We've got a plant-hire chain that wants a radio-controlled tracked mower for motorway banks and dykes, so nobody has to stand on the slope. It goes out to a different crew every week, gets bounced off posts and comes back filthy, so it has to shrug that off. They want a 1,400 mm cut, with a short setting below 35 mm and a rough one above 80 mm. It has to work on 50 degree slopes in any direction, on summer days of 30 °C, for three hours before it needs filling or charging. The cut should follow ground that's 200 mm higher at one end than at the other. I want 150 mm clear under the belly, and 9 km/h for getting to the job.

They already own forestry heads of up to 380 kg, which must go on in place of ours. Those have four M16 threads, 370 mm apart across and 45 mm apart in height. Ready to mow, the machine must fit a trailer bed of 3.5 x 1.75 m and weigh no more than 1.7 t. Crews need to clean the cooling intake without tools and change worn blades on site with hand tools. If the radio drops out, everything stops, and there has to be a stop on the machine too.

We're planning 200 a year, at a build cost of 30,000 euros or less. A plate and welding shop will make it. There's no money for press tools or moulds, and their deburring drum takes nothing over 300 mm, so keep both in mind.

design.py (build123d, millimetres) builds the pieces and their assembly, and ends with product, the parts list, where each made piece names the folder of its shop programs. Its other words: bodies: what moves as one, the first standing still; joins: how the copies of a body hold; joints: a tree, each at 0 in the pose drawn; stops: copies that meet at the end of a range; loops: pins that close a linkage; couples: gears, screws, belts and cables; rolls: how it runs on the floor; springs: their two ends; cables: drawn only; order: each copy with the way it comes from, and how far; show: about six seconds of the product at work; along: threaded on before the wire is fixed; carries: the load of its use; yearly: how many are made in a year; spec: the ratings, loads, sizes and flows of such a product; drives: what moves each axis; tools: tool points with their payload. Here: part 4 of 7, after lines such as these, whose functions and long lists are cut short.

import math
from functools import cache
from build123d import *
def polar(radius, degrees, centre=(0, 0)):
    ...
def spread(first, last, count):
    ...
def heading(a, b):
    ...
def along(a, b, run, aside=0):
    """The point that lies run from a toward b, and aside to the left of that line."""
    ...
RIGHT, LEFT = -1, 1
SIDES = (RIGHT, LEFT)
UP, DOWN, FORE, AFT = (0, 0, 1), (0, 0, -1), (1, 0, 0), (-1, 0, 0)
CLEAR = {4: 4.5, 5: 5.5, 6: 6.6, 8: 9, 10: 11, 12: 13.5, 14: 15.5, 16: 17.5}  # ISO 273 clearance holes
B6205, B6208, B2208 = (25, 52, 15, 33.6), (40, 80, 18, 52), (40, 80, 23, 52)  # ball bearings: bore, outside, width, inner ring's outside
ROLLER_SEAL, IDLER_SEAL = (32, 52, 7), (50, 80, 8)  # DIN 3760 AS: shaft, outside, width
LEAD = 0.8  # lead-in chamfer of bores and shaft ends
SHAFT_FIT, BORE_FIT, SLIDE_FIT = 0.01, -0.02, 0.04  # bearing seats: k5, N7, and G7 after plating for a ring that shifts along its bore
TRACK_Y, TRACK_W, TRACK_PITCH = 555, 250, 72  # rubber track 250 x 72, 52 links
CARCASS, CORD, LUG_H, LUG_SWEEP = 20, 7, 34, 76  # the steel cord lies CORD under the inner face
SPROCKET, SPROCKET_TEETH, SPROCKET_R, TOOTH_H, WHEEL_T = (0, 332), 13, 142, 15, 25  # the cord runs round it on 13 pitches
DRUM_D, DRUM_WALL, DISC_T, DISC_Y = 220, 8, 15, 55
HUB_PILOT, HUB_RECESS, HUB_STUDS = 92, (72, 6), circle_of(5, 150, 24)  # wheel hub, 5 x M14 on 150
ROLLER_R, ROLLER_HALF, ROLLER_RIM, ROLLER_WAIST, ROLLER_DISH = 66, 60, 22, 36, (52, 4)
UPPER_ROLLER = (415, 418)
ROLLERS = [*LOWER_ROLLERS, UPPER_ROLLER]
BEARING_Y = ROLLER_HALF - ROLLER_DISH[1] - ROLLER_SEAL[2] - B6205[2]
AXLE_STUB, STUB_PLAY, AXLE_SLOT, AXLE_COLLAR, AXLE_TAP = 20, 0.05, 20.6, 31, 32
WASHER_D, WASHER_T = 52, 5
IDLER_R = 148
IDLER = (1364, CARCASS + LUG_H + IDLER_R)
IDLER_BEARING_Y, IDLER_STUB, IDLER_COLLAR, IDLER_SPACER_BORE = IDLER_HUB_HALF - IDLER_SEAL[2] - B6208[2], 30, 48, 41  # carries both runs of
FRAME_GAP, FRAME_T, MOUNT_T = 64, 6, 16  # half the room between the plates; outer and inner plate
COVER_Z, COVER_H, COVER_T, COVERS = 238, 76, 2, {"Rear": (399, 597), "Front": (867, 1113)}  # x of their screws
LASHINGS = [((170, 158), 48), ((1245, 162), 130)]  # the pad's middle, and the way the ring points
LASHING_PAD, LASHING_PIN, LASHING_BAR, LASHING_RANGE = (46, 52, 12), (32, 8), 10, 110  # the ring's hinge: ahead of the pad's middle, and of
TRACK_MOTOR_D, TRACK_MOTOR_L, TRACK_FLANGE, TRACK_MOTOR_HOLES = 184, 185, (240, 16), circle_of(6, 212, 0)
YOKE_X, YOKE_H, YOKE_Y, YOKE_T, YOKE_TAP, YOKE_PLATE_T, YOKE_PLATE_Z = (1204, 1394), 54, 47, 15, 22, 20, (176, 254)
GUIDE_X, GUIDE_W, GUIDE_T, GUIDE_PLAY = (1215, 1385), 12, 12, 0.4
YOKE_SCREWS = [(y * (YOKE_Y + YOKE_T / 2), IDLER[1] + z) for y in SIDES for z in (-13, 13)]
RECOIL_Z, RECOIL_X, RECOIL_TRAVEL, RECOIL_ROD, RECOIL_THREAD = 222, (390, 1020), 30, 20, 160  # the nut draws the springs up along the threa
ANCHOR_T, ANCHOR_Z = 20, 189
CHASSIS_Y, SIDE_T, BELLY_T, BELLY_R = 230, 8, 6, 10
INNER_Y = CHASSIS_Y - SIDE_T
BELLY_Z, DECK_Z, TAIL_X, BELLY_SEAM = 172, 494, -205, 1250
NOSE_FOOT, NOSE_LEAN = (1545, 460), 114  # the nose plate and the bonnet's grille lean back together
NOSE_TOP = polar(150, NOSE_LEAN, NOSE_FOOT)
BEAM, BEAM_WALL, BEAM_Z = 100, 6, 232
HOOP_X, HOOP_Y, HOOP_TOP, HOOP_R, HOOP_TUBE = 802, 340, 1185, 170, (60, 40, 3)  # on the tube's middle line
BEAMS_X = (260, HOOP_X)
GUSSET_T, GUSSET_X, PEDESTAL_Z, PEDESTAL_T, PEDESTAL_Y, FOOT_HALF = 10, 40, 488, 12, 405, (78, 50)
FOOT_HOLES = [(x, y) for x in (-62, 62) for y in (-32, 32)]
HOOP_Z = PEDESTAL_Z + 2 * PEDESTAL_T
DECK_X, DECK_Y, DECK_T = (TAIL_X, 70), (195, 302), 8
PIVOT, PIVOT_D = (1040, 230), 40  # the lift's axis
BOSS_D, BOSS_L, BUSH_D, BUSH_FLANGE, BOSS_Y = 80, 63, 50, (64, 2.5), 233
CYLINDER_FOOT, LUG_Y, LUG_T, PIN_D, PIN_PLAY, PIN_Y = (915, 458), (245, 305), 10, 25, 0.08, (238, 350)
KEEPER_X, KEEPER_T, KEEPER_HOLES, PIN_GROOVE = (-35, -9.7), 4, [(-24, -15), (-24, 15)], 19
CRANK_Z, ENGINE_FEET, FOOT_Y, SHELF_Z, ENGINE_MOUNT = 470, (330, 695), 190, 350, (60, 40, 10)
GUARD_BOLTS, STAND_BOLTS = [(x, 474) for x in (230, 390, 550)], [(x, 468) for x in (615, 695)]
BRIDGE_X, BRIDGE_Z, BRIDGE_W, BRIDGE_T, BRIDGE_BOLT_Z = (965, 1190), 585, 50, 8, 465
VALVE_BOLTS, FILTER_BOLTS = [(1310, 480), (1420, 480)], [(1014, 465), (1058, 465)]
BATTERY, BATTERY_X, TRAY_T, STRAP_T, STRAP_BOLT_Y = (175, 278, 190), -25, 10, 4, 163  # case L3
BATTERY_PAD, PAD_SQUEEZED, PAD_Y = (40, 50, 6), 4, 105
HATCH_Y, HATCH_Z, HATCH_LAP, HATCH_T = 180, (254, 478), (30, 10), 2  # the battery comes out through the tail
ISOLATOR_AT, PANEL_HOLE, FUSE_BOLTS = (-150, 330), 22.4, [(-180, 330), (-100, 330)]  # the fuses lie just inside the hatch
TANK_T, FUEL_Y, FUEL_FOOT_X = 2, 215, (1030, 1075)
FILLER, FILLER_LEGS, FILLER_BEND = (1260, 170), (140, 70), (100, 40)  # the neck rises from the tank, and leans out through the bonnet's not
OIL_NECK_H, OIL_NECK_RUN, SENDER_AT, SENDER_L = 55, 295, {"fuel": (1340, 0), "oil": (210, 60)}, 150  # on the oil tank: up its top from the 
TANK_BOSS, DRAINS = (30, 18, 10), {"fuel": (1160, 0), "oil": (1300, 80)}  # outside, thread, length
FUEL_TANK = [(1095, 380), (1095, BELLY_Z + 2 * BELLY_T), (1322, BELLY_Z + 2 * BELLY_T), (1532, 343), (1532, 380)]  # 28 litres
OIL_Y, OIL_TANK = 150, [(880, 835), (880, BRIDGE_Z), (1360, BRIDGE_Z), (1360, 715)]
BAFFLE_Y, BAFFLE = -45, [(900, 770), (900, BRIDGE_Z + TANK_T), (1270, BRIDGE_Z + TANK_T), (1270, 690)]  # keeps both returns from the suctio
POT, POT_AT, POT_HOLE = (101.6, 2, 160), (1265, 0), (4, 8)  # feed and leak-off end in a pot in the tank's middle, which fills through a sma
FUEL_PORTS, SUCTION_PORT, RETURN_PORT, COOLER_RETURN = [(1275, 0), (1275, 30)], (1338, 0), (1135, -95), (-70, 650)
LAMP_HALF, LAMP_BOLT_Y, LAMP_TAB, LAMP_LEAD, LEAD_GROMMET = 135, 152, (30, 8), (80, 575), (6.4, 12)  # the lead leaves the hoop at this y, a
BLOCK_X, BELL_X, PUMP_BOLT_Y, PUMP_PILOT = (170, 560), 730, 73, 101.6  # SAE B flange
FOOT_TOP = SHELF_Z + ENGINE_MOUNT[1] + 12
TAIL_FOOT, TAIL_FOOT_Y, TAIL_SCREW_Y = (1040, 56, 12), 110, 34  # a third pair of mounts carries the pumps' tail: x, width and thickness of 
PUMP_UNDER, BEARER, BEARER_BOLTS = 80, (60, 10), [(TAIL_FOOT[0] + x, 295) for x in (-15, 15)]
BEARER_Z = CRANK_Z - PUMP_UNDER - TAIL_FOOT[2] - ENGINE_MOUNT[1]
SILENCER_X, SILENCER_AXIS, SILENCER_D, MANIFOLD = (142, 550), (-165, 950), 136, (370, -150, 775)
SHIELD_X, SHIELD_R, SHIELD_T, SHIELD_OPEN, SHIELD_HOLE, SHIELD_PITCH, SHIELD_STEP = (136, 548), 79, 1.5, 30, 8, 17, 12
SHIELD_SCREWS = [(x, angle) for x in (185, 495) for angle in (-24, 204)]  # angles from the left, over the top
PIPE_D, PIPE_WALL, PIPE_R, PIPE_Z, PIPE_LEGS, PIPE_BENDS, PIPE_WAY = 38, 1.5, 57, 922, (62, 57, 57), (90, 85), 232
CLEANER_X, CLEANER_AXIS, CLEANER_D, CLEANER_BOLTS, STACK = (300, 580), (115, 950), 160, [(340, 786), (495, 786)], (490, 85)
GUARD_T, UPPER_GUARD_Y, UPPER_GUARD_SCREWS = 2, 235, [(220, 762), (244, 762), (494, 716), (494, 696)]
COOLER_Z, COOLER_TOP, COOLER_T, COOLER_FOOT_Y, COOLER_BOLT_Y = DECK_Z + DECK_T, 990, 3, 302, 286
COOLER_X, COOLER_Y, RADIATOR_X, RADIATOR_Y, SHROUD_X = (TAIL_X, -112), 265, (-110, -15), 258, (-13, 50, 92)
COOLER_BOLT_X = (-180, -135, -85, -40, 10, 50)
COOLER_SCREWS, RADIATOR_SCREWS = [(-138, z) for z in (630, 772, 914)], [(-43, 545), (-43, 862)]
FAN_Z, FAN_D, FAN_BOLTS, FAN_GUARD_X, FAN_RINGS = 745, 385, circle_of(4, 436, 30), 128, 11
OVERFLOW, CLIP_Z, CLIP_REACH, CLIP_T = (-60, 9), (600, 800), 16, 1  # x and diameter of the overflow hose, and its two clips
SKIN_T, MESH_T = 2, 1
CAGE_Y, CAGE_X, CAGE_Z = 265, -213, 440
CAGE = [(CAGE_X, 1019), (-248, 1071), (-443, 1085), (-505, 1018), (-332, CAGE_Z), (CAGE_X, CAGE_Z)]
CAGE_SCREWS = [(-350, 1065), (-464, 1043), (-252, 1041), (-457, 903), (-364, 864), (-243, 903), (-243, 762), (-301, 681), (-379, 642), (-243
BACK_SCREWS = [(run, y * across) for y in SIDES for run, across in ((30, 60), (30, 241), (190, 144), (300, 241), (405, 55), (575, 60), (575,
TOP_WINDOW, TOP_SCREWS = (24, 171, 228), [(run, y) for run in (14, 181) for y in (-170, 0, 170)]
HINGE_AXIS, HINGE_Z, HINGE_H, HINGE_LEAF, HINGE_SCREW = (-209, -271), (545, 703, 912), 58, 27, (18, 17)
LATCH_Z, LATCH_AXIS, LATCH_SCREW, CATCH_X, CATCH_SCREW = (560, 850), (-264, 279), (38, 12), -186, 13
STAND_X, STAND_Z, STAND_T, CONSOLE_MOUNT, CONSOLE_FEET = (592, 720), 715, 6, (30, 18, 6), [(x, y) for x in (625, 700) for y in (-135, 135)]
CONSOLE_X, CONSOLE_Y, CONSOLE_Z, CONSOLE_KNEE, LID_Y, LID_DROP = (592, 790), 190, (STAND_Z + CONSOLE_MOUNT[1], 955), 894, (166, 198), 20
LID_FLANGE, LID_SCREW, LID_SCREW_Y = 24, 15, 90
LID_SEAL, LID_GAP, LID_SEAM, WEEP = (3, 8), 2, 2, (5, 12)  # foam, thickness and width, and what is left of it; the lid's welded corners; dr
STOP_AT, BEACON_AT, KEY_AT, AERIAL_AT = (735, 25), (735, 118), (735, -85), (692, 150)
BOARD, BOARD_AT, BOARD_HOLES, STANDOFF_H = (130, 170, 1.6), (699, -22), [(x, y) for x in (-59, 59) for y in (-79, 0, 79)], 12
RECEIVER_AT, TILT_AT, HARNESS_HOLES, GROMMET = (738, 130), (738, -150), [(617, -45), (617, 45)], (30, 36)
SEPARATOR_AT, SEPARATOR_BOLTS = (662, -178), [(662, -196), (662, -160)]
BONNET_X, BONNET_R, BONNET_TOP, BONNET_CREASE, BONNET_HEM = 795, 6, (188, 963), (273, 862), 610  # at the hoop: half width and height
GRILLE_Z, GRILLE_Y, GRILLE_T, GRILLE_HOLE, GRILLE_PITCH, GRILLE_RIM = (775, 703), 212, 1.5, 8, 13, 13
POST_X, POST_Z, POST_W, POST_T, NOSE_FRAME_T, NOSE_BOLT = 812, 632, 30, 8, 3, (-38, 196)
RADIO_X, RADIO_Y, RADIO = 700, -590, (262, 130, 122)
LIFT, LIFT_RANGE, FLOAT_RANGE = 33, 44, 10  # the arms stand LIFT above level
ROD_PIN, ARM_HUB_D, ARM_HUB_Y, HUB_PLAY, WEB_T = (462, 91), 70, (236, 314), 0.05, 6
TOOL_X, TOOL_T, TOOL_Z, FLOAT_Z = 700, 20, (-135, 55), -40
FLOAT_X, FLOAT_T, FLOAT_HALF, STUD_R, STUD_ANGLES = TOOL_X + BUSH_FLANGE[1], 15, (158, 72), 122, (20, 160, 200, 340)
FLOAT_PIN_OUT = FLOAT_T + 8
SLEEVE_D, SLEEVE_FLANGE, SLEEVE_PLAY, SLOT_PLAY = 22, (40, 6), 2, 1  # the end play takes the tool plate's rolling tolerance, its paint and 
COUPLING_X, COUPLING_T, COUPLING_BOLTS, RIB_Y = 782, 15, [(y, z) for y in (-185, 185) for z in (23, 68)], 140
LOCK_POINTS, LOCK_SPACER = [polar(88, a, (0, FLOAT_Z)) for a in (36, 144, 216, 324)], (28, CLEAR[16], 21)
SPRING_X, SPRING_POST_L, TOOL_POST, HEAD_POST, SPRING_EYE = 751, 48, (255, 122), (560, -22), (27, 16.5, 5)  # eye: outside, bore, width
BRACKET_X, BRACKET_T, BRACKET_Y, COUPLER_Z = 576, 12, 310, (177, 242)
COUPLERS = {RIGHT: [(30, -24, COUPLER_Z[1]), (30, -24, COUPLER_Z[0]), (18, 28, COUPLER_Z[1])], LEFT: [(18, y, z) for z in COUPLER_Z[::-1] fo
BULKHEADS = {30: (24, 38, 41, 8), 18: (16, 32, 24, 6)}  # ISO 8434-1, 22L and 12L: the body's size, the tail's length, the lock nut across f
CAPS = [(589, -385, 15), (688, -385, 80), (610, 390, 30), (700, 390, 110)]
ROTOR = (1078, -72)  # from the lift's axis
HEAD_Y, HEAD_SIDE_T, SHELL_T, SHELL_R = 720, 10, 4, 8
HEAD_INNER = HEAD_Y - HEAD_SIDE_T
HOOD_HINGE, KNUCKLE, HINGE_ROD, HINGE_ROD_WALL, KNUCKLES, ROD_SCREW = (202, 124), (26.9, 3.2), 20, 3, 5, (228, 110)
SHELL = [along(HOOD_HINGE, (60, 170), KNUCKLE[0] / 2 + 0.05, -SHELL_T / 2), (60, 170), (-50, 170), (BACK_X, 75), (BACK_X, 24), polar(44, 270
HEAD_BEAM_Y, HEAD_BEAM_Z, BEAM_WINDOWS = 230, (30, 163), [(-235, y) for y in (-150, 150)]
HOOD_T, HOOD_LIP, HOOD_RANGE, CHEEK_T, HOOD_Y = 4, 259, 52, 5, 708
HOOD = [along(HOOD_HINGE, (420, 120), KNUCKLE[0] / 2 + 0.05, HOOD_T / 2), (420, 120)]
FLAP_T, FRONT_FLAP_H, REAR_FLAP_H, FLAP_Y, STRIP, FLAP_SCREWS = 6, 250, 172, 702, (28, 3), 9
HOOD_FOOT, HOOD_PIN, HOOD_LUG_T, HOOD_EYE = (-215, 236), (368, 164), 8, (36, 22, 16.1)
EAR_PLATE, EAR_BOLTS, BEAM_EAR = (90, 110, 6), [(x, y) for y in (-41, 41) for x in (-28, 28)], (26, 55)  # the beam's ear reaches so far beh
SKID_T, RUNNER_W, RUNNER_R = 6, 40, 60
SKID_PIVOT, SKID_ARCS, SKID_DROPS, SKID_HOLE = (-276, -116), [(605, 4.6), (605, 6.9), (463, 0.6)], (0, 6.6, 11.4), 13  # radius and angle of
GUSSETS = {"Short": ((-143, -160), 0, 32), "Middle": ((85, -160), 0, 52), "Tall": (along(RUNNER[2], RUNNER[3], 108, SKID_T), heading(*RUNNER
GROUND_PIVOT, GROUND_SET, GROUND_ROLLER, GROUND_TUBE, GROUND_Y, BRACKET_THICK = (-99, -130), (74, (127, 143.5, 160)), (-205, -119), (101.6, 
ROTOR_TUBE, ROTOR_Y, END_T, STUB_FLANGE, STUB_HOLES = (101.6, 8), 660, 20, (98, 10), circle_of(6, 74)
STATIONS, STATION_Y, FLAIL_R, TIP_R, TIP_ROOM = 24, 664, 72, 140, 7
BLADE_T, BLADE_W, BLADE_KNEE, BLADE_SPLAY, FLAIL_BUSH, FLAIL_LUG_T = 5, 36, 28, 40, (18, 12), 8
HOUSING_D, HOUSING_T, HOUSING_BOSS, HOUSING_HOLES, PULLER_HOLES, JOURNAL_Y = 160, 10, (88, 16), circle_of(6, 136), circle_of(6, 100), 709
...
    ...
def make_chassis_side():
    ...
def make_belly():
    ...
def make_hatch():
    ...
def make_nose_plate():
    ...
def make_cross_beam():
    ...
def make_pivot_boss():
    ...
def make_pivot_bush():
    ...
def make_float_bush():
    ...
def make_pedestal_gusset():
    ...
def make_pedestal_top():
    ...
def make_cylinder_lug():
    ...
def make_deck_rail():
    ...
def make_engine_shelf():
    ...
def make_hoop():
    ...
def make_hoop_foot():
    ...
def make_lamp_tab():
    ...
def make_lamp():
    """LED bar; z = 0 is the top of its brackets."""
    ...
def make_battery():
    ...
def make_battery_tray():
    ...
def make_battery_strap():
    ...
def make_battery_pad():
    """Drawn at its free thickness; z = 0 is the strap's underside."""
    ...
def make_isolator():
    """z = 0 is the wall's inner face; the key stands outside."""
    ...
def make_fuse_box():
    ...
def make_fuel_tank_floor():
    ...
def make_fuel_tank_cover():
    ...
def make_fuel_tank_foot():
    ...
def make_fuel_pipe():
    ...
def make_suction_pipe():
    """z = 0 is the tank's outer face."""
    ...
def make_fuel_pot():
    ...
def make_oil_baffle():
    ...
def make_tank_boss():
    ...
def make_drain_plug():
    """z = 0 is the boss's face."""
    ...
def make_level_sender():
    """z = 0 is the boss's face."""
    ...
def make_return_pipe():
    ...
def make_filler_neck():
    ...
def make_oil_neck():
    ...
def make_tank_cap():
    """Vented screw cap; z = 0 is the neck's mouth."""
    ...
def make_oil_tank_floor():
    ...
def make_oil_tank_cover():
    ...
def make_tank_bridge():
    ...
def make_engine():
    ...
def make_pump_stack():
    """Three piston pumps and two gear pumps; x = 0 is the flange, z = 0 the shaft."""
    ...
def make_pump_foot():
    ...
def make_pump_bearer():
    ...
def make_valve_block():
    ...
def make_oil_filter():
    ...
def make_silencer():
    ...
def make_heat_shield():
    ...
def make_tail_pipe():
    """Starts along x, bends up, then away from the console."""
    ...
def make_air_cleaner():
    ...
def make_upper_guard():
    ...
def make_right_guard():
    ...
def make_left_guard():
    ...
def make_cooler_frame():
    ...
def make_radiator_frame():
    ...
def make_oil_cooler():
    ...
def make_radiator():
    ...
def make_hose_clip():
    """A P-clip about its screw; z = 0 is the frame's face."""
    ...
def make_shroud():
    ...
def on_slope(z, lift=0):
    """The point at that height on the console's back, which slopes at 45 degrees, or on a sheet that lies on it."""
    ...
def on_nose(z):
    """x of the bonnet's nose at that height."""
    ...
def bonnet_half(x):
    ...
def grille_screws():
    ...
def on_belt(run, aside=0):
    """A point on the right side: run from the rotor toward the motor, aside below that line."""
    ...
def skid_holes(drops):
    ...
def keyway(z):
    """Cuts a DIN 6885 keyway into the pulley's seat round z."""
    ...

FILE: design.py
def make_bearing_housing():
    """z = 0 is the side plate's outer face."""
    bore, spigot, inner, lip = (B2208[1] + SLIDE_FIT) / 2, HOUSING_SPIGOT[0] / 2, HOUSING_SPIGOT[1] - HEAD_Y, JOURNAL_Y + B2208[2] - HEAD_Y
    near, far, skirt, end, boss, top = JOURNAL_Y - HEAD_Y, JOURNAL_Y - HEAD_Y - CIRCLIP_GROOVE, SKIRT[0] / 2, SKIRT[1] - HEAD_Y, HOUSING_BOSS[0] / 2, HOUSING_BOSS[1]
    with BuildPart() as housing:
        with BuildSketch(Plane.XZ):
            Outline([(28, lip), (bore, lip), (bore, near), (CIRCLIP[0] / 2, near), (CIRCLIP[0] / 2, far), (bore, far), (bore, inner + LEAD), (bore + LEAD, inner), (skirt, inner), (skirt, end + 0.5), (skirt + 0.5, end),
                     (skirt + SKIRT_LIP, end), (spigot, end + SKIRT_TAPER), (spigot, 0), (HOUSING_D / 2, 0), (HOUSING_D / 2, HOUSING_T - 1), (HOUSING_D / 2 - 1, HOUSING_T), (boss, HOUSING_T), (boss, top - 2), (boss - 2, top), (28, top)])
        revolve(axis=Axis.Z)
        Drill(CLEAR[10], [Pos(*p, HOUSING_T) for p in HOUSING_HOLES], HOUSING_T)
        Drill(8, [Pos(*p, HOUSING_T) for p in PULLER_HOLES], PULLER_TAP)
    return housing.part


def make_circlip():
    outside, inside, thick = CIRCLIP
    with BuildPart() as clip:
        with BuildSketch():
            ArcSlots((outside - inside) / 2, (0, 0), [((outside + inside) / 4, 18, 342)], False, Mode.ADD)
            Holes(2.5, [polar((outside + inside) / 4, way * 24) for way in SIDES])
        extrude(amount=-thick)
    return clip.part


def vee(middle, depth):
    """A V-groove's corners (depth under the rim, y)."""
    root = GROOVE_TOP / 2 - depth * math.tan(math.radians(GROOVE_ANGLE / 2))
    return [(0, middle - GROOVE_TOP / 2), (depth, middle - root), (depth, middle + root), (0, middle + GROOVE_TOP / 2)]


def make_pulley():
    """z = 0 is the middle of the belt."""
    half, bore, hub, (recess, deep) = (PULLEY_Y[1] - PULLEY_Y[0]) / 2, PULLEY_BORE / 2, JOURNAL_Y + B2208[2] - sum(PULLEY_Y) / 2, PULLEY_RECESS
    grooves = [(PULLEY_R - depth, z) for middle in GROOVES for depth, z in vee(middle, GROOVE_DEPTH)]
    with BuildPart() as pulley:
        with BuildSketch(Plane.XZ):
            Outline([(bore, hub + LEAD), (bore + LEAD, hub), (25, hub), (25, -half), (PULLEY_R, -half), *grooves, (PULLEY_R, half), (recess / 2, half), (recess / 2, half - deep), (bore, half - deep)])
        revolve(axis=Axis.Z)
        Block((0, bore + HUB_KEYWAY), (-KEY[0] / 2, KEY[0] / 2), (hub, half), mode=Mode.SUBTRACT)
    return pulley.part


def make_belt():
    """In the plane of the pulleys' middle."""
    # The three belts are drawn joined by a band
    ribs = [(y, PULLEY_R - depth) for middle in GROOVES for depth, y in vee(middle, BELT_DEPTH)]
    with BuildPart() as belt:
        with BuildSketch(Plane.YZ):
            Outline([*ribs, (ribs[-1][0], PULLEY_R + 1), (ribs[0][0], PULLEY_R + 1)])
        with BuildLine(Plane.XZ) as loop:
            Line((0, PULLEY_R), (BELT_CENTRES, PULLEY_R))
            ThreePointArc((BELT_CENTRES, PULLEY_R), (BELT_CENTRES + PULLEY_R, 0), (BELT_CENTRES, -PULLEY_R))
            Line((BELT_CENTRES, -PULLEY_R), (0, -PULLEY_R))
            ThreePointArc((0, -PULLEY_R), (-PULLEY_R, 0), (0, PULLEY_R))
        sweep(path=loop.wire())
    return belt.part


def make_motor_plate():
    ear, lock, nose, tail = MOTOR_PIVOT + 13, MOTOR_LOCK + 13, MOTOR_BOLT + 14, JACK_RUN - 18 - BELT_CENTRES
    with BuildPart() as plate:
        with BuildSketch(Plane.XZ):
            Outline([(*on_belt(BELT_CENTRES + run, aside), 12) for run, aside in ((-20, -lock), (14, -lock), (nose, -18), (nose, 18), (14, ear), (-14, ear), (-40, JACK_TAIL), (tail, JACK_TAIL), (tail, 15))])
            Holes(MOTOR_PILOT + 0.3, [MOTOR_AXIS])
            Holes(10, MOTOR_PLATE_BOLTS + MOTOR_SCREWS)
        extrude(amount=MOTOR_PLATE_T / 2, both=True)
    return plate.part


def make_head_motor():
    """z = 0 is the flange's face, x runs along the belt."""
    with BuildPart() as motor:
        with BuildSketch():
            Band([((-MOTOR_BOLT, 0), 14), ((0, 0), 45), ((MOTOR_BOLT, 0), 14), ((0, 0), 45)])
            Holes(CLEAR[10], [(way * MOTOR_BOLT, 0) for way in SIDES])
        extrude(amount=-14)
        Rod(MOTOR_PILOT, (0, 0, -60), (0, 0, 5), 1)
        Block((-40, 40), (-48, 48), (-185, -45), 10)
        Block((-44, 44), (-66, 0), (-180, -110), 5)
        for way in SIDES:  # the cross-line reliefs
            Rod(24, (way * 22, -48, -205), (way * 22, -48, -175), 2)
        Rod(40.2, (0, 0, -50), (0, 0, 5), mode=Mode.SUBTRACT)
    return motor.part


def make_motor_shaft():
    end = PULLEY_Y[1] - PULLEY_RECESS[1] - 1 - HEAD_Y
    with BuildPart() as shaft:
        Rod(40, (0, 0, -49.8), (0, 0, JOURNAL_Y + B2208[2] - HEAD_Y))
        Rod(PULLEY_BORE - 0.02, (0, 0, 0), (0, 0, end), LEAD)
        keyway(KEY_Y - HEAD_Y)
        Drill(12, [Pos(0, 0, end)], AXLE_TAP)
    return shaft.part


def make_jack_lug():
    with BuildPart() as lug:
        with BuildSketch():
            Outline(mirrored([(18, -10), (18, 16, 10)]))
            Holes(10, [(0, 0)])
        extrude(amount=-JACK_LUG[1])
    return lug.part


def make_guard_cover():
    arcs = [(r, BELT_ANGLE + 90 * k + (gap := math.degrees(math.asin(SPOKE_W / 2 / r))), BELT_ANGLE + 90 * (k + 1) - gap) for r in VENTS for k in range(4)]
    with BuildPart() as cover:
        with BuildSketch(Plane.XZ):
            Slots(2 * BELT_GUARD_R, [((0, 0), GUARD_END)], Mode.ADD)
            for centre in ((0, 0), GUARD_END):
                ArcSlots(VENT_W, centre, arcs, False)
                Holes(16, [centre])
            Holes(CLEAR[6], GUARD_POSTS)
        extrude(amount=-SKIN_T)
    return cover.part


def make_guard_band():
    """Rolled in one piece; the seam lies at the notch for the jack screw."""
    r, depth = BELT_GUARD_R, BELT_GUARD_Y - SKIN_T - HEAD_Y
    with BuildPart() as band:
        with BuildSketch(Plane.XZ):
            Slots(2 * r, [((0, 0), (GUARD_CENTRES, 0))], Mode.ADD)
            Slots(2 * (r - SKIN_T), [((0, 0), (GUARD_CENTRES, 0))])
        extrude(amount=depth)
        Block((JACK_RUN - 0.25, JACK_RUN + 0.25), (-depth, 0), (0, r), mode=Mode.SUBTRACT)
        Block((JACK_RUN - 8, JACK_RUN + 8), (-18, 0), (0, r), mode=Mode.SUBTRACT)
    return band.part


def make_guard_post():
    return make_sleeve(GUARD_POST[0], GUARD_POST[0] - 2 * GUARD_POST[1], BELT_GUARD_Y - SKIN_T - HEAD_Y)


def track_at(y=0, point=(0, 0)):
    """One place in each track unit; y counts outward from the track's middle."""
    return [Pos(point[0], side * (TRACK_Y + y), point[1]) for side in SIDES]


def wheel_at(centres, y=0, ways=(1,)):
    """Places on these wheels' axes, in each track unit: z points outward (way 1) or inward."""
    return [Location(Plane((x, side * (TRACK_Y + way * y), z), x_dir=FORE, z_dir=out(side * way))) for side in SIDES for x, z in centres for way in ways]


OUTER_FACE = FRAME_GAP + FRAME_T
WASHER_AT = [at * Pos(0, 0, (FRAME_T, MOUNT_T)[k % 2]) for k, at in enumerate(wheel_at(ROLLERS, FRAME_GAP, (1, -1)))]
AXLE_BOLTS = [at * Pos(0, 0, WASHER_T) for at in WASHER_AT]
ROLLER_BEARING_AT, IDLER_BEARING_AT = wheel_at(ROLLERS, BEARING_Y, (1, -1)), wheel_at([IDLER], IDLER_BEARING_Y, (1, -1))
TRACK_MOTOR_BOLTS = [at * Pos(*p, TRACK_FLANGE[1] - FRAME_GAP) for at in wheel_at([SPROCKET]) for p in TRACK_MOTOR_HOLES]
WHEEL_NUTS = [at * Pos(*p, DISC_Y + DISC_T) for at in wheel_at([SPROCKET]) for p in HUB_STUDS]
COVER_SCREWS = wheel_at([(x, COVER_Z) for ends in COVERS.values() for x in ends], OUTER_FACE + COVER_T)
YOKE_BOLTS = [at * seat((YOKE_X[0] - YOKE_PLATE_T, y, z), AFT) for at in track_at() for y, z in YOKE_SCREWS]

ADJUSTER_BOLTS = [at * seat((YOKE_X[0], 0, RECOIL_Z), FORE) for at in track_at()]
RECOIL_AT = [at * seat((RECOIL_X[0], 0, RECOIL_Z), FORE) for at in track_at()]
RECOIL_NUTS = [at * seat((RECOIL_X[0] - ANCHOR_T, 0, RECOIL_Z), AFT) for at in track_at()]
GUIDE_AT = [Pos(0, side * (TRACK_Y + way * (FRAME_GAP - GUIDE_W / 2)), IDLER[1] + level * (YOKE_H / 2 + GUIDE_PLAY + GUIDE_T / 2)) for side in SIDES for way in (-1, 1) for level in (-1, 1)]
LASHING_AT = [Location(Plane(xz(p, side * (TRACK_Y + OUTER_FACE)), x_dir=xz(polar(1, angle)), z_dir=out(side))) for side in SIDES for p, angle in LASHINGS]
RING_AT = [at * Pos(*xz(LASHING_PIN)) for at in LASHING_AT]

def half_turns(place):
    """The place of a piece that is drawn for the left side, and the same turned round for the right."""
    return [Pos(place.position.X, -place.position.Y, place.position.Z) * Rot(0, 0, 180), place]


BELLY_TOP = BELLY_Z + BELLY_T
STRAP_BOLTS = pair(STRAP_BOLT_Y, BATTERY_X, BELLY_TOP + TRAY_T + STRAP_T)
HATCH_SEATS = [seat((TAIL_X - HATCH_T, side * (HATCH_Y + HATCH_LAP[0] / 2), z), AFT) for side in SIDES for z in (HATCH_Z[0] + 20, HATCH_Z[1] - 55)]
ISOLATOR_SEAT, FUSE_SEATS = side_seats([ISOLATOR_AT], INNER_Y, [LEFT])[0], side_seats(FUSE_BOLTS, CHASSIS_Y, [RIGHT])
FUEL_TANK_BOLTS = [at for x in FUEL_FOOT_X for at in pair(100, x, BELLY_TOP + BELLY_T)]
FILLER_AT, FUEL_PIPE_AT = Pos(*FILLER, FUEL_TANK[0][1]) * Rot(0, 0, 90), [Pos(*p, FUEL_TANK[0][1]) for p in FUEL_PORTS]
FILLER_MOUTH = FILLER_AT * Pos(FILLER_BEND[0], 0, FILLER_LEGS[0]) * Rot(0, FILLER_BEND[1], 0) * Pos(-FILLER_BEND[0], 0, FILLER_LEGS[1])
POT_INLET = seat((-POT[0] / 2, 0, POT_HOLE[1]), AFT)
SUCTION_AT, RETURN_AT = seat((*SUCTION_PORT, BRIDGE_Z), DOWN), [seat((*RETURN_PORT, BRIDGE_Z), DOWN), seat((OIL_TANK[0][0], *COOLER_RETURN), AFT)]
OIL_TOP = strip_plane(OIL_TANK[-1], OIL_TANK[0])
OIL_NECK_AT = Location(OIL_TOP) * Pos(OIL_NECK_RUN, 0)
DRAIN_AT = [seat((*DRAINS["fuel"], FUEL_TANK[1][1]), DOWN), seat((*DRAINS["oil"], BRIDGE_Z), DOWN)]
SENDER_SEATS = [Pos(*SENDER_AT["fuel"], FUEL_TANK[0][1]), *seats_on(OIL_TOP, [SENDER_AT["oil"]])]
PLUG_AT, PROBE_AT = ([at * Pos(0, 0, TANK_BOSS[2]) for at in seats] for seats in (DRAIN_AT, SENDER_SEATS))
BRIDGE_BOLTS = side_seats([(x, BRIDGE_BOLT_Z) for x in BRIDGE_X], CHASSIS_Y)
HOOP_BOLTS = [at * Pos(*p) for at in pair(HOOP_Y, HOOP_X, HOOP_Z) for p in FOOT_HOLES]
LAMP_Z = HOOP_TOP - HOOP_TUBE[1] / 2
HOOP_HOLES = [seat((0, LAMP_LEAD[0], LAMP_Z), DOWN), seat((-HOOP_TUBE[0] / 2, HOOP_Y, LAMP_LEAD[1]), AFT)]
LAMP_AT = Pos(HOOP_X, 0, LAMP_Z - LAMP_TAB[1])
LAMP_BOLTS = [LAMP_AT * seat((0, side * LAMP_BOLT_Y, -3), DOWN) for side in SIDES]
BOSS_AT = side_seats([PIVOT], BOSS_Y)

def on_shield(x, angle):
    return Location(Plane((x, *polar(SHIELD_R, angle, SILENCER_AXIS)), x_dir=FORE, z_dir=(0, *polar(1, angle))))


MOUNT_AT = [at for x in ENGINE_FEET for at in pair(FOOT_Y, x, SHELF_Z)]
ENGINE_BOLTS = [at * Pos(0, 0, FOOT_TOP - SHELF_Z) for at in MOUNT_AT]
TAIL_MOUNT_AT, BEARER_SEATS = pair(TAIL_FOOT_Y, TAIL_FOOT[0], BEARER_Z), side_seats(BEARER_BOLTS, CHASSIS_Y)
TAIL_THREADS = [seat((TAIL_FOOT[0] - BELL_X, side * TAIL_SCREW_Y, -PUMP_UNDER), DOWN) for side in SIDES]
TAIL_BOLTS = pair(TAIL_FOOT_Y, TAIL_FOOT[0], CRANK_Z - PUMP_UNDER) + [Pos(BELL_X, 0, CRANK_Z - TAIL_FOOT[2]) * at for at in TAIL_THREADS]
PUMP_BOLTS = [seat((BELL_X + 14, side * PUMP_BOLT_Y, CRANK_Z), FORE) for side in SIDES]
SILENCER_BOLTS = side_seats([(MANIFOLD[0] + way * 38, MANIFOLD[2]) for way in (-1, 1)], 10 - MANIFOLD[1], [RIGHT])
SHIELD_SEATS = [on_shield(*p) for p in SHIELD_SCREWS]
CLEANER_SEATS = side_seats(CLEANER_BOLTS, 5 - MANIFOLD[1], [LEFT])
UPPER_GUARD_SEATS = side_seats(UPPER_GUARD_SCREWS, UPPER_GUARD_Y, [RIGHT])
ENGINE_THREADS = [(12, PUMP_BOLTS, 24, 14), (8, SILENCER_BOLTS, 20, 10), (8, CLEANER_SEATS, 20, 5), (6, UPPER_GUARD_SEATS, 16, GUARD_T)]  # size, seats, depth, and how far under the seats
VALVE_SEATS, FILTER_SEATS = (side_seats(points, CHASSIS_Y, [RIGHT]) for points in (VALVE_BOLTS, FILTER_BOLTS))
GUARD_SEATS = side_seats(GUARD_BOLTS, CHASSIS_Y + GUARD_T)
COOLER_BOLTS = [at for x in COOLER_BOLT_X for at in pair(COOLER_BOLT_Y, x, COOLER_Z + COOLER_T)]
FILLER_HOLE, FILLER_SEAT = 50, Pos(sum(RADIATOR_X) / 2, -150, COOLER_TOP)
COOLER_SEATS, RADIATOR_SEATS = side_seats(COOLER_SCREWS, COOLER_Y), side_seats(RADIATOR_SCREWS, RADIATOR_Y)
CLIP_SEATS = side_seats([(OVERFLOW[0] + CLIP_REACH, z) for z in CLIP_Z], RADIATOR_Y, [RIGHT])
FAN_AT = Location(Plane.YZ) * Pos(0, FAN_Z, SHROUD_X[1])
FAN_SEATS = [FAN_AT * Pos(*p, 8) for p in FAN_BOLTS]
PIPE_AT = Pos(SILENCER_X[1] + 2 - PIPE_LEGS[0], SILENCER_AXIS[0], PIPE_Z)

def on_floor(x, y, lift=0):
    return Pos(x, y, CONSOLE_Z[0] + SKIN_T + lift)


SIDE_SEATS = side_seats(CAGE_SCREWS, CAGE_Y)
BACK_SEATS, TOP_SEATS = seats_on(strip_plane(*CAGE[3:5]), BACK_SCREWS), seats_on(strip_plane(*CAGE[1:3]), TOP_SCREWS)
MESH_SCREWS, CAGE_MIDDLE = SIDE_SEATS + BACK_SEATS + TOP_SEATS, Vector(-320, 0, 800)
HINGE_AT = [Pos(*HINGE_AXIS, z) for z in HINGE_Z]
HINGE_SCREWS = [side_seats([(HINGE_AXIS[0] + way * HINGE_SCREW[0], z + up * HINGE_SCREW[1]) for z in HINGE_Z for up in SIDES], CAGE_Y + 3, [RIGHT]) for way in (1, -1)]
LATCH_AT = [Pos(*LATCH_AXIS, z) for z in LATCH_Z]
LATCH_SCREWS = side_seats([(LATCH_AXIS[0] + LATCH_SCREW[0], z + up * LATCH_SCREW[1]) for z in LATCH_Z for up in SIDES], CAGE_Y + 3, [LEFT])
CATCH_SCREWS = side_seats([(CATCH_X, z + up * CATCH_SCREW) for z in LATCH_Z for up in SIDES], COOLER_Y + 3, [LEFT])
DOOR_SEATS = [at * Pos(0, 0, -3) for at in HINGE_SCREWS[0] + CATCH_SCREWS]
STAND_SEATS, SEPARATOR_SEATS = side_seats(STAND_BOLTS, CHASSIS_Y + STAND_T), [Pos(*p, STAND_Z) for p in SEPARATOR_BOLTS]
CONSOLE_BOLTS = [on_floor(*p) for p in CONSOLE_FEET]
STANDOFF_AT = [on_floor(BOARD_AT[0] + x, BOARD_AT[1] + y) for x, y in BOARD_HOLES]
BOARD_SCREWS = [at * Pos(0, 0, STANDOFF_H + BOARD[2]) for at in STANDOFF_AT] + under(STANDOFF_AT, SKIN_T)
MODULE_SCREWS = [on_floor(x, y + side * reach, 3) for (x, y), reach in ((RECEIVER_AT, 43), (TILT_AT, 26)) for side in SIDES]
LID_SEATS = [*[seat(xz(along(on_slope(CONSOLE_KNEE), on_slope(CONSOLE_Z[1]), LID_SCREW, SKIN_T + LID_GAP), side * LID_SCREW_Y), (-1, 0, 1)) for side in SIDES], *pair(LID_SCREW_Y, CONSOLE_X[1] - LID_SCREW, CONSOLE_Z[1])]
PANEL_AT = [Pos(*p, CONSOLE_Z[1]) for p in (STOP_AT, KEY_AT, BEACON_AT, AERIAL_AT)]
BONNET_AT = Pos(BONNET_X, 0, BONNET_TOP[1]) * tilt(heading((BONNET_X, BONNET_TOP[1]), (on_nose(GRILLE_Z[0]), GRILLE_Z[0])))
NOSE_PLANE = strip_plane(NOSE_TOP, polar(1, NOSE_LEAN, NOSE_TOP))
NOSE_BOLTS = seats_on(NOSE_PLANE, [(NOSE_BOLT[0], y * NOSE_BOLT[1]) for y in SIDES], NOSE_FRAME_T)
GRILLE_SEATS = seats_on(NOSE_PLANE, grille_screws(), NOSE_FRAME_T + GRILLE_T)
CLINCHED = {"Cooler frame-1": under(DOOR_SEATS, COOLER_T), "Hinge side-1": under(HINGE_SCREWS[1], 3 + SKIN_T), "Latch side-1": under(LATCH_SCREWS, 3 + SKIN_T), "Nose frame-1": under(GRILLE_SEATS, GRILLE_T + NOSE_FRAME_T),
            "Console back-1": under(LID_SEATS[:2], 2 * SKIN_T + LID_GAP), "Console front-1": under(LID_SEATS[2:], 2 * SKIN_T + LID_GAP), "Console tub-1": under(MODULE_SCREWS, 3 + SKIN_T)}
CLINCH_NUTS = [(sheet, at) for sheet, seats in CLINCHED.items() for at in seats]
POST_SEATS = [Location(Plane((POST_X, side * bonnet_half(POST_X), POST_Z), x_dir=(-side, bonnet_half(0) - bonnet_half(1), 0), z_dir=(bonnet_half(0) - bonnet_half(1), side, 0))) for side in SIDES]
TOP_RUN = wrap([(IDLER, IDLER_R), (UPPER_ROLLER, ROLLER_R)], CARCASS + LUG_H)[1]
RADIO_AT = Pos(*xz(polar(TOP_RUN[1], TOP_RUN[2], UPPER_ROLLER), RADIO_Y)) * tilt(TOP_RUN[2] - 90) * Pos(RADIO_X - UPPER_ROLLER[0] - 12, 0, 0)

def aimed(a, b, y=0):
    """At a, with x toward b."""
    return Pos(*xz(a, y)) * tilt(heading(a, b))


ARM_AT = Pos(*xz(PIVOT)) * tilt(LIFT)
ROD_PIN_AT = polar(math.hypot(*ROD_PIN), heading((0, 0), ROD_PIN) + LIFT, PIVOT)
CYLINDER_Y, LUG_FACE = sum(LUG_Y) / 2, LUG_Y[1] + LUG_T / 2
FLOAT_BOSS_AT = ARM_AT * seat((TOOL_X, 0, FLOAT_Z), FORE)
PIN_FRAMES = [Pos(*xz(CYLINDER_FOOT)), ARM_AT * Pos(*xz(ROD_PIN))]
PIN_AT = [frame * at for frame in PIN_FRAMES for at in side_seats([(0, 0)], LUG_FACE)]
KEEPER_SCREWS = [frame * at for frame in PIN_FRAMES for at in side_seats(KEEPER_HOLES, LUG_FACE + KEEPER_T)]
SPRING_POST_AT = [ARM_AT * seat((x, side * y, z), way) for (y, z), x, way in ((TOOL_POST, TOOL_X, FORE), (HEAD_POST, 2 * SPRING_X - TOOL_X, AFT)) for side in SIDES]
EYE_BOLTS = [at * Pos(0, 0, PIN_Y[1] - LUG_FACE + SPRING_EYE[2] + 1) for at in PIN_AT] + [at * Pos(0, 0, SPRING_POST_L + SPRING_EYE[2] + 1) for at in SPRING_POST_AT]
HUB_AT, SET_SEAT = side_seats([PIVOT], ARM_HUB_Y[1]), seat((-ARM_HUB_D / 2, 0, (ARM_HUB_Y[0] - ARM_HUB_Y[1]) / 2), AFT)
FLOAT_PIN_AT = ARM_AT * Location(Plane((FLOAT_X, 0, FLOAT_Z), x_dir=out(LEFT), z_dir=FORE))
FLOAT_WASHER_AT, NIPPLE_AT = ARM_AT * seat((TOOL_X - BOSS_L - SLEEVE_PLAY, 0, FLOAT_Z), AFT), [*HUB_AT, FLOAT_PIN_AT * Pos(0, 0, FLOAT_PIN_OUT)]
SLEEVE_AT = [ARM_AT * seat((FLOAT_X, *polar(STUD_R, a, (0, FLOAT_Z))), AFT) for a in STUD_ANGLES]
SLEEVE_BOLTS = [at * Pos(0, 0, FLOAT_X - TOOL_X + TOOL_T + SLEEVE_PLAY + SLEEVE_FLANGE[1]) for at in SLEEVE_AT]
COUPLING_SEATS = [ARM_AT * seat((COUPLING_X - COUPLING_T, *p), AFT) for p in COUPLING_BOLTS]
LOCK_AT = [ARM_AT * seat((FLOAT_X + FLOAT_T, *p), FORE) for p in LOCK_POINTS]
COUPLER_AT = {d: [ARM_AT * seat((BRACKET_X + BRACKET_T, side * BRACKET_Y + y, z), FORE) for side in SIDES for size, y, z in COUPLERS[side] if size == d] for d in BULKHEADS}
FLOAT_SPRING_AT = [ARM_AT * Location(Plane((SPRING_X, side * HEAD_POST[0], HEAD_POST[1]), x_dir=(way := Vector(0, side * (TOOL_POST[0] - HEAD_POST[0]), TOOL_POST[1] - HEAD_POST[1])), z_dir=way.cross(Vector(FORE)))) for side in SIDES]
TETHERS = [(BRACKET_X + BRACKET_T, math.copysign(BRACKET_Y + 42, y), 140 + 60 * (k % 2)) for k, (_, y, _) in enumerate(CAPS)]
CAP_AT = [Pos((ARM_AT * Pos(*p)).position) * tilt(turn) for p, turn in zip(CAPS, (-40, 30, -40, 25))]
LIFT_SPRING_Y = PIN_Y[1] + SPRING_EYE[2] / 2 + 0.5

def on_axis(centre, y, sides=SIDES):
    """On an axis across the head, z outward and x along the belt."""
    return [Location(Plane(xz(centre, side * y), x_dir=xz(polar(1, BELT_ANGLE)), z_dir=out(side))) for side in sides]


HEAD_AT = ARM_AT * Pos(*xz(ROTOR))
LIP = [HOOD[1], polar(46, HOOD_LIP, HOOD[1])]
FLAP_HOLES = [(0, y) for y in spread(24 - FLAP_Y, FLAP_Y - 24, FLAP_SCREWS)]
FLAP_AT = [Location(strip_plane(*LIP[::-1])) * Pos(20, 0, 0) * Rot(0, 0, 180), Location(strip_plane(*SHELL[-2:])) * Pos(27, 0, 0)]
FRONT_FLAP_SEATS, REAR_FLAP_SEATS = ([at * Pos(*p, FLAP_T + STRIP[1]) for p in FLAP_HOLES] for at in FLAP_AT)
FLAP_NUTS = under(FRONT_FLAP_SEATS + REAR_FLAP_SEATS, STRIP[1] + FLAP_T + SHELL_T)
SKID_BOLTS = skid_holes(SKID_DROPS[:1])
SKID_SEATS = side_seats(SKID_BOLTS, HEAD_Y + SKID_T)
SKID_NUTS = under(SKID_SEATS, SKID_T + HEAD_SIDE_T)
GROUND_SEATS = side_seats([GROUND_PIVOT, polar(GROUND_SET[0], GROUND_SET[1][0], GROUND_PIVOT)], HEAD_Y)
GUSSET_AT = {name: [Pos(*xz(foot, side * (HEAD_Y + SKID_T))) * tilt(turn) * Rot(0, 0, 90 - 90 * side) for side in SIDES] for name, (foot, turn, _) in GUSSETS.items()}
KNUCKLE_AT = side_seats([HOOD_HINGE], 0, [LEFT])[0]
HOOD_PINS = side_seats([HOOD_FOOT, HOOD_PIN], HOOD_EYE[1] / 2 + 0.5 + HOOD_LUG_T, [LEFT])
EAR_Y = (HOOD_EYE[1] + HOOD_LUG_T) / 2 + 0.5
HOOD_EAR_H = math.dist(HOOD[0], HOOD_PIN) * math.sin(math.radians(heading(HOOD[0], HOOD_PIN) - heading(*HOOD)))
EAR_PLATE_AT = [Pos(HOOD_FOOT[0] + (BEAM_EAR[1] - BEAM_EAR[0]) / 2, 0, HEAD_BEAM_Z[1]), Pos(*xz(HOOD_PIN)) * tilt(heading(*HOOD)) * Pos(0, 0, -HOOD_EAR_H)]
BEAM_EAR_SEATS, HOOD_EAR_SEATS = ([at * Pos(*p, EAR_PLATE[2]) for p in EAR_BOLTS] for at in EAR_PLATE_AT)
EAR_NUTS = under(BEAM_EAR_SEATS, EAR_PLATE[2] + SKID_T) + under(HOOD_EAR_SEATS, EAR_PLATE[2] + HOOD_T)
# Neighbours stand opposite each other, and the pairs go once round: the rotor has neither a static nor a couple unbalance
STATION_AT = [tilt(720 / STATIONS * (k // 2) + 180 * (k % 2)) * Pos(0, y, 0) for k, y in enumerate(spread(-STATION_Y, STATION_Y, STATIONS))]
# The bolts' heads face the rotor's middle, so that the end ones too draw out with the rotor in place
FLAIL_BOLTS = [at * side_seats([(FLAIL_R, 0)], FLAIL_BUSH[1] / 2 + FLAIL_LUG_T, [LEFT if k < STATIONS / 2 else RIGHT])[0] for k, at in enumerate(STATION_AT)]
FLAIL_NUTS = under(FLAIL_BOLTS, FLAIL_BUSH[1] + 2 * FLAIL_LUG_T)
STUB_AT = on_axis((0, 0), ROTOR_Y + END_T)
STUB_SCREWS = [at * Pos(*p, STUB_FLANGE[1]) for at in STUB_AT for p in STUB_HOLES]
HOUSING_AT, ROTOR_BEARING_AT = side_seats([(0, 0)], HEAD_Y), on_axis((0, 0), JOURNAL_Y, [RIGHT]) + on_axis((0, 0), JOURNAL_Y - IDLE_FLOAT, [LEFT])
HOUSING_BOLTS = side_seats(HOUSING_HOLES, HEAD_Y + HOUSING_T)
KEY_Y = PULLEY_Y[1] - PULLEY_RECESS[1] - 5 - KEY[2] / 2
BELT_AXES = [(0, 0), MOTOR_AXIS]
END_WASHERS = [*[on_axis(c, PULLEY_Y[1] - PULLEY_RECESS[1], [RIGHT])[0] for c in BELT_AXES], ROTOR_BEARING_AT[1] * Pos(0, 0, B2208[2])]
MOTOR_PLATE_BOLTS = [on_belt(BELT_CENTRES, MOTOR_PIVOT), on_belt(BELT_CENTRES, -MOTOR_LOCK), on_belt(JACK_RUN + 13, 40)]
MOTOR_SCREWS = [on_belt(BELT_CENTRES + way * MOTOR_BOLT) for way in SIDES]
MOTOR_PLATE_SEATS, MOTOR_SEATS = (side_seats(points, -y, [LEFT]) for points, y in ((MOTOR_PLATE_BOLTS, HEAD_INNER), (MOTOR_SCREWS, HEAD_Y - 14)))
GUARD_POSTS = [on_belt(-POST_R), on_belt(GUARD_CENTRES + POST_R), *[on_belt(run, way * POST_R) for run in (POST_RUN, GUARD_CENTRES - POST_RUN) for way in SIDES]]
JACK_AT = Location(Plane(xz(on_belt(JACK_RUN, JACK_TAIL), -HEAD_Y - 10), x_dir=xz(polar(1, BELT_ANGLE)), z_dir=xz(polar(1, BELT_ANGLE + 90))))
JACK_AT = JACK_AT * Rot(0, 0, 180 * (JACK_AT.y_axis.direction.Y > 0))
HOOD_AIM = aimed(HOOD_FOOT, HOOD_PIN)

if __name__ == "__main__":
    assembly = Compound(children=[
        *copies(make_track(), track_at()),  # Track
        *copies(make_mount_plate(), track_at(-FRAME_GAP - MOUNT_T / 2)),  # Mount plate
        *copies(make_frame_plate(), track_at(FRAME_GAP + FRAME_T / 2)),  # Frame plate
        *copies(make_tower_plate(), track_at(FRAME_GAP + FRAME_T / 2)),  # Tower plate
        *copies(make_frame_top(), track_at()),  # Frame top
        *copies(make_frame_floor(), track_at()),  # Frame floor
        *copies(make_tower_back(), track_at(FRAME_T / 2)),  # Tower back
        *copies(make_tower_roof(), track_at()),  # Tower roof
        *copies(make_spring_anchor(), track_at()),  # Spring anchor
        *copies(make_guide_bar(), GUIDE_AT),  # Guide bar
        *copies(make_lashing_pad(), LASHING_AT),  # Lashing pad
        *copies(make_lashing_ring(), RING_AT),  # Lashing ring
        *copies(make_rear_cover(), track_at(OUTER_FACE + COVER_T / 2)),  # Rear cover
        *copies(make_front_cover(), track_at(OUTER_FACE + COVER_T / 2)),  # Front cover
        *copies(make_bolt(6, 8), COVER_SCREWS),  # Cover screw
        *copies(make_roller(), wheel_at(ROLLERS)),  # Roller
        *copies(make_roller_axle(), wheel_at(ROLLERS)),  # Roller axle
        *copies(make_inner_ring(B6205), ROLLER_BEARING_AT),  # Inner ring 6205
        *copies(make_outer_ring(B6205), ROLLER_BEARING_AT),  # Outer ring 6205
        *copies(make_roller_spacer(), [at * Pos(0, 0, B6205[2]) for at in ROLLER_BEARING_AT]),  # Roller spacer
        *copies(make_shaft_seal(*ROLLER_SEAL), [at * Pos(0, 0, B6205[2]) for at in ROLLER_BEARING_AT]),  # Roller seal
        *copies(make_axle_washer(), WASHER_AT),  # Axle washer
        *copies(make_bolt(12, 30), AXLE_BOLTS),  # Axle bolt
        *copies(make_idler_disc(), wheel_at([IDLER])),  # Idler disc
        *copies(make_idler_hub(), wheel_at([IDLER])),  # Idler hub
        *copies(make_idler_axle(), wheel_at([IDLER])),  # Idler axle
        *copies(make_inner_ring(B6208), IDLER_BEARING_AT),  # Inner ring 6208
        *copies(make_outer_ring(B6208), IDLER_BEARING_AT),  # Outer ring 6208
        *copies(make_idler_spacer(), [at * Pos(0, 0, B6208[2]) for at in IDLER_BEARING_AT]),  # Idler spacer
        *copies(make_shaft_seal(*IDLER_SEAL), [at * Pos(0, 0, B6208[2]) for at in IDLER_BEARING_AT]),  # Idler seal
        *copies(make_yoke_arm(), [at * Pos(0, way * (YOKE_Y + YOKE_T / 2), 0) for at in track_at() for way in SIDES]),  # Yoke arm
        *copies(make_yoke_plate(), track_at()),  # Yoke plate
        *copies(make_cap_screw(8, 30), YOKE_BOLTS),  # Yoke screw
        *copies(make_track_adjuster(), track_at(0, (0, RECOIL_Z))),  # Track adjuster
        *copies(make_bolt(12, 35), ADJUSTER_BOLTS),  # Adjuster bolt
        *copies(make_recoil_spring(), RECOIL_AT),  # Recoil spring
        *copies(make_inner_recoil_spring(), RECOIL_AT),  # Inner recoil spring
        *copies(make_nut(RECOIL_ROD, True), RECOIL_NUTS),  # Recoil nut
        *copies(make_track_motor(), wheel_at([SPROCKET])),  # Track motor
        *copies(make_track_hub(), wheel_at([SPROCKET])),  # Track hub
        *copies(make_hub_cap(), wheel_at([SPROCKET], DISC_Y + DISC_T)),  # Hub cap
        *copies(make_bolt(12, 30), TRACK_MOTOR_BOLTS),  # Track motor bolt
        *copies(make_sprocket_ring(), wheel_at([SPROCKET])),  # Sprocket ring
        *copies(make_sprocket_drum(), wheel_at([SPROCKET], WHEEL_T / 2)),  # Sprocket drum
        *copies(make_sprocket_disc(), wheel_at([SPROCKET], DISC_Y)),  # Sprocket disc
        *copies(make_wheel_nut(), WHEEL_NUTS),  # Wheel nut
        *copies(make_chassis_side(), pair(CHASSIS_Y - SIDE_T / 2)),  # Chassis side
        Pos() * make_belly(),  # Belly-1
        Pos() * make_nose_plate(),  # Nose plate-1
        *copies(make_cross_beam(), [Pos(x, 0, BEAM_Z) for x in BEAMS_X]),  # Cross beam
        *copies(make_pivot_boss(), [*BOSS_AT, FLOAT_BOSS_AT]),  # Pivot boss
        *copies(make_pivot_bush(), BOSS_AT),  # Pivot bush
        FLOAT_BOSS_AT * make_float_bush(),  # Float bush-1

        *copies(make_pedestal_gusset(), [Pos(HOOP_X + way * GUSSET_X, 0, 0) * Rot(0, 0, turn) for turn in (180, 0) for way in (-1, 1)]),  # Pedestal gusset
        *copies(make_pedestal_top(), half_turns(Pos(HOOP_X, HOOP_Y, PEDESTAL_Z))),  # Pedestal top
        *copies(make_cylinder_lug(), [Pos(*xz(CYLINDER_FOOT, side * y)) for side in SIDES for y in LUG_Y]),  # Cylinder lug
        *copies(make_deck_rail(), pair(sum(DECK_Y) / 2, 0, DECK_Z)),  # Deck rail
        *copies(make_engine_shelf(), [at for x in ENGINE_FEET for at in half_turns(Pos(x, FOOT_Y, SHELF_Z))]),  # Engine shelf
        Pos(HOOP_X, 0, 0) * make_hoop(),  # Hoop-1
        *copies(make_hoop_foot(), pair(HOOP_Y, HOOP_X, HOOP_Z - PEDESTAL_T)),  # Hoop foot
        *copies(make_bolt(12, 25), HOOP_BOLTS),  # Hoop bolt
        *copies(make_lamp_tab(), pair(LAMP_BOLT_Y), LAMP_AT),  # Lamp tab
        *copies(make_grommet(*LEAD_GROMMET, HOOP_TUBE[2]), HOOP_HOLES, Pos(HOOP_X, 0, 0)),  # Lead grommet
        LAMP_AT * make_lamp(),  # Lamp-1
        *copies(make_bolt(6, 10), LAMP_BOLTS),  # Lamp bolt
        Pos(BATTERY_X, 0, BELLY_TOP) * make_battery(),  # Battery-1
        Pos(BATTERY_X, 0, BELLY_TOP) * make_battery_tray(),  # Battery tray-1
        Pos(BATTERY_X, 0, BELLY_TOP + TRAY_T) * make_battery_strap(),  # Battery strap-1
        *copies(make_battery_pad(), pair(PAD_Y, BATTERY_X, BELLY_TOP + BATTERY[2] + PAD_SQUEEZED)),  # Battery pad
        *copies(make_bolt(8, 12), STRAP_BOLTS),  # Strap bolt
        ISOLATOR_SEAT * make_isolator(),  # Isolator-1
        ISOLATOR_SEAT * Pos(0, 0, SIDE_T) * make_sleeve(30, 22, 7),  # Isolator ring-1
        Pos() * make_fuse_box(),  # Fuse box-1
        *copies(make_bolt(8, 20), FUSE_SEATS),  # Fuse box bolt
        Pos() * make_hatch(),  # Hatch-1
        *copies(make_bolt(6, 8), HATCH_SEATS),  # Hatch screw
        *copies(make_bolt(6, 12), FUEL_TANK_BOLTS),  # Tank bolt
        Pos() * make_fuel_tank_floor(),  # Fuel tank floor-1
        Pos() * make_fuel_tank_cover(),  # Fuel tank cover-1
        Pos() * make_fuel_tank_foot(),  # Fuel tank foot-1
        FILLER_AT * make_filler_neck(),  # Filler neck-1
        *copies(make_fuel_pipe(), FUEL_PIPE_AT),  # Fuel pipe
        Pos(*POT_AT, FUEL_TANK[1][1] + TANK_T) * make_fuel_pot(),  # Fuel pot-1
        Pos() * make_oil_tank_floor(),  # Oil tank floor-1
        Pos() * make_oil_tank_cover(),  # Oil tank cover-1
        OIL_NECK_AT * make_oil_neck(),  # Oil neck-1
        Pos(0, BAFFLE_Y, 0) * make_oil_baffle(),  # Oil baffle-1
        Pos(*SUCTION_PORT, BRIDGE_Z) * Rot(0, 0, 180) * make_suction_pipe(),  # Suction pipe-1
        *copies(make_return_pipe(), RETURN_AT),  # Return pipe
        *copies(make_tank_cap(), [FILLER_MOUTH, OIL_NECK_AT * Pos(0, 0, OIL_NECK_H)]),  # Tank cap
        *copies(make_tank_boss(), DRAIN_AT + SENDER_SEATS),  # Tank boss
        *copies(make_drain_plug(), PLUG_AT),  # Drain plug
        *copies(make_level_sender(), PROBE_AT),  # Level sender
        *copies(make_tank_bridge(), [Pos(x, 0, 0) for x in BRIDGE_X]),  # Tank bridge
        *copies(make_bolt(8, 16), BRIDGE_BOLTS),  # Bridge bolt
        Pos() * make_engine(),  # Engine-1
        *copies(make_rubber_mount(*ENGINE_MOUNT), MOUNT_AT + TAIL_MOUNT_AT),  # Engine mount
        *copies(make_bolt(10, 25), ENGINE_BOLTS + TAIL_BOLTS),  # Engine bolt
        Pos(BELL_X, 0, CRANK_Z) * make_pump_stack(),  # Pump stack-1
        *copies(make_bolt(12, 35), PUMP_BOLTS),  # Pump bolt
        Pos(TAIL_FOOT[0], 0, CRANK_Z - PUMP_UNDER) * make_pump_foot(),  # Pump foot-1
        Pos() * make_pump_bearer(),  # Pump bearer-1
        *copies(make_bolt(8, 16), BEARER_SEATS),  # Bearer bolt
        Pos() * make_valve_block(),  # Valve block-1
        Pos() * make_oil_filter(),  # Oil filter-1
        *copies(make_bolt(8, 20), VALVE_SEATS + FILTER_SEATS),  # Valve bolt
        Pos() * make_silencer(),  # Silencer-1
        *copies(make_bolt(8, 25), SILENCER_BOLTS),  # Silencer bolt
        Pos() * make_heat_shield(),  # Heat shield-1
        *copies(make_bolt(6, 12), SHIELD_SEATS),  # Shield screw
        PIPE_AT * make_tail_pipe(),  # Tail pipe-1
        Pos() * make_air_cleaner(),  # Air cleaner-1
        *copies(make_bolt(8, 20), CLEANER_SEATS),  # Cleaner bolt
        Pos() * make_upper_guard(),  # Upper guard-1
        *copies(make_bolt(6, 12), UPPER_GUARD_SEATS),  # Upper guard screw
        Pos(0, -CHASSIS_Y - GUARD_T / 2, 0) * make_right_guard(),  # Right guard-1
        Pos(0, CHASSIS_Y + GUARD_T / 2, 0) * make_left_guard(),  # Left guard-1
        *copies(make_bolt(8, 10), GUARD_SEATS),  # Guard bolt
        Pos() * make_cooler_frame(),  # Cooler frame-1
        Pos() * make_oil_cooler(),  # Oil cooler-1
        *copies(make_bolt(6, 12), COOLER_SEATS),  # Cooler screw
        Pos() * make_radiator_frame(),  # Radiator frame-1
        Pos() * make_radiator(),  # Radiator-1
        *copies(make_bolt(8, 16), RADIATOR_SEATS),  # Radiator screw
        *copies(make_hose_clip(), CLIP_SEATS),  # Hose clip
        *copies(make_button_screw(5, 12), [at * Pos(0, 0, CLIP_T) for at in CLIP_SEATS]),  # Clip screw
        Pos() * make_shroud(),  # Shroud-1
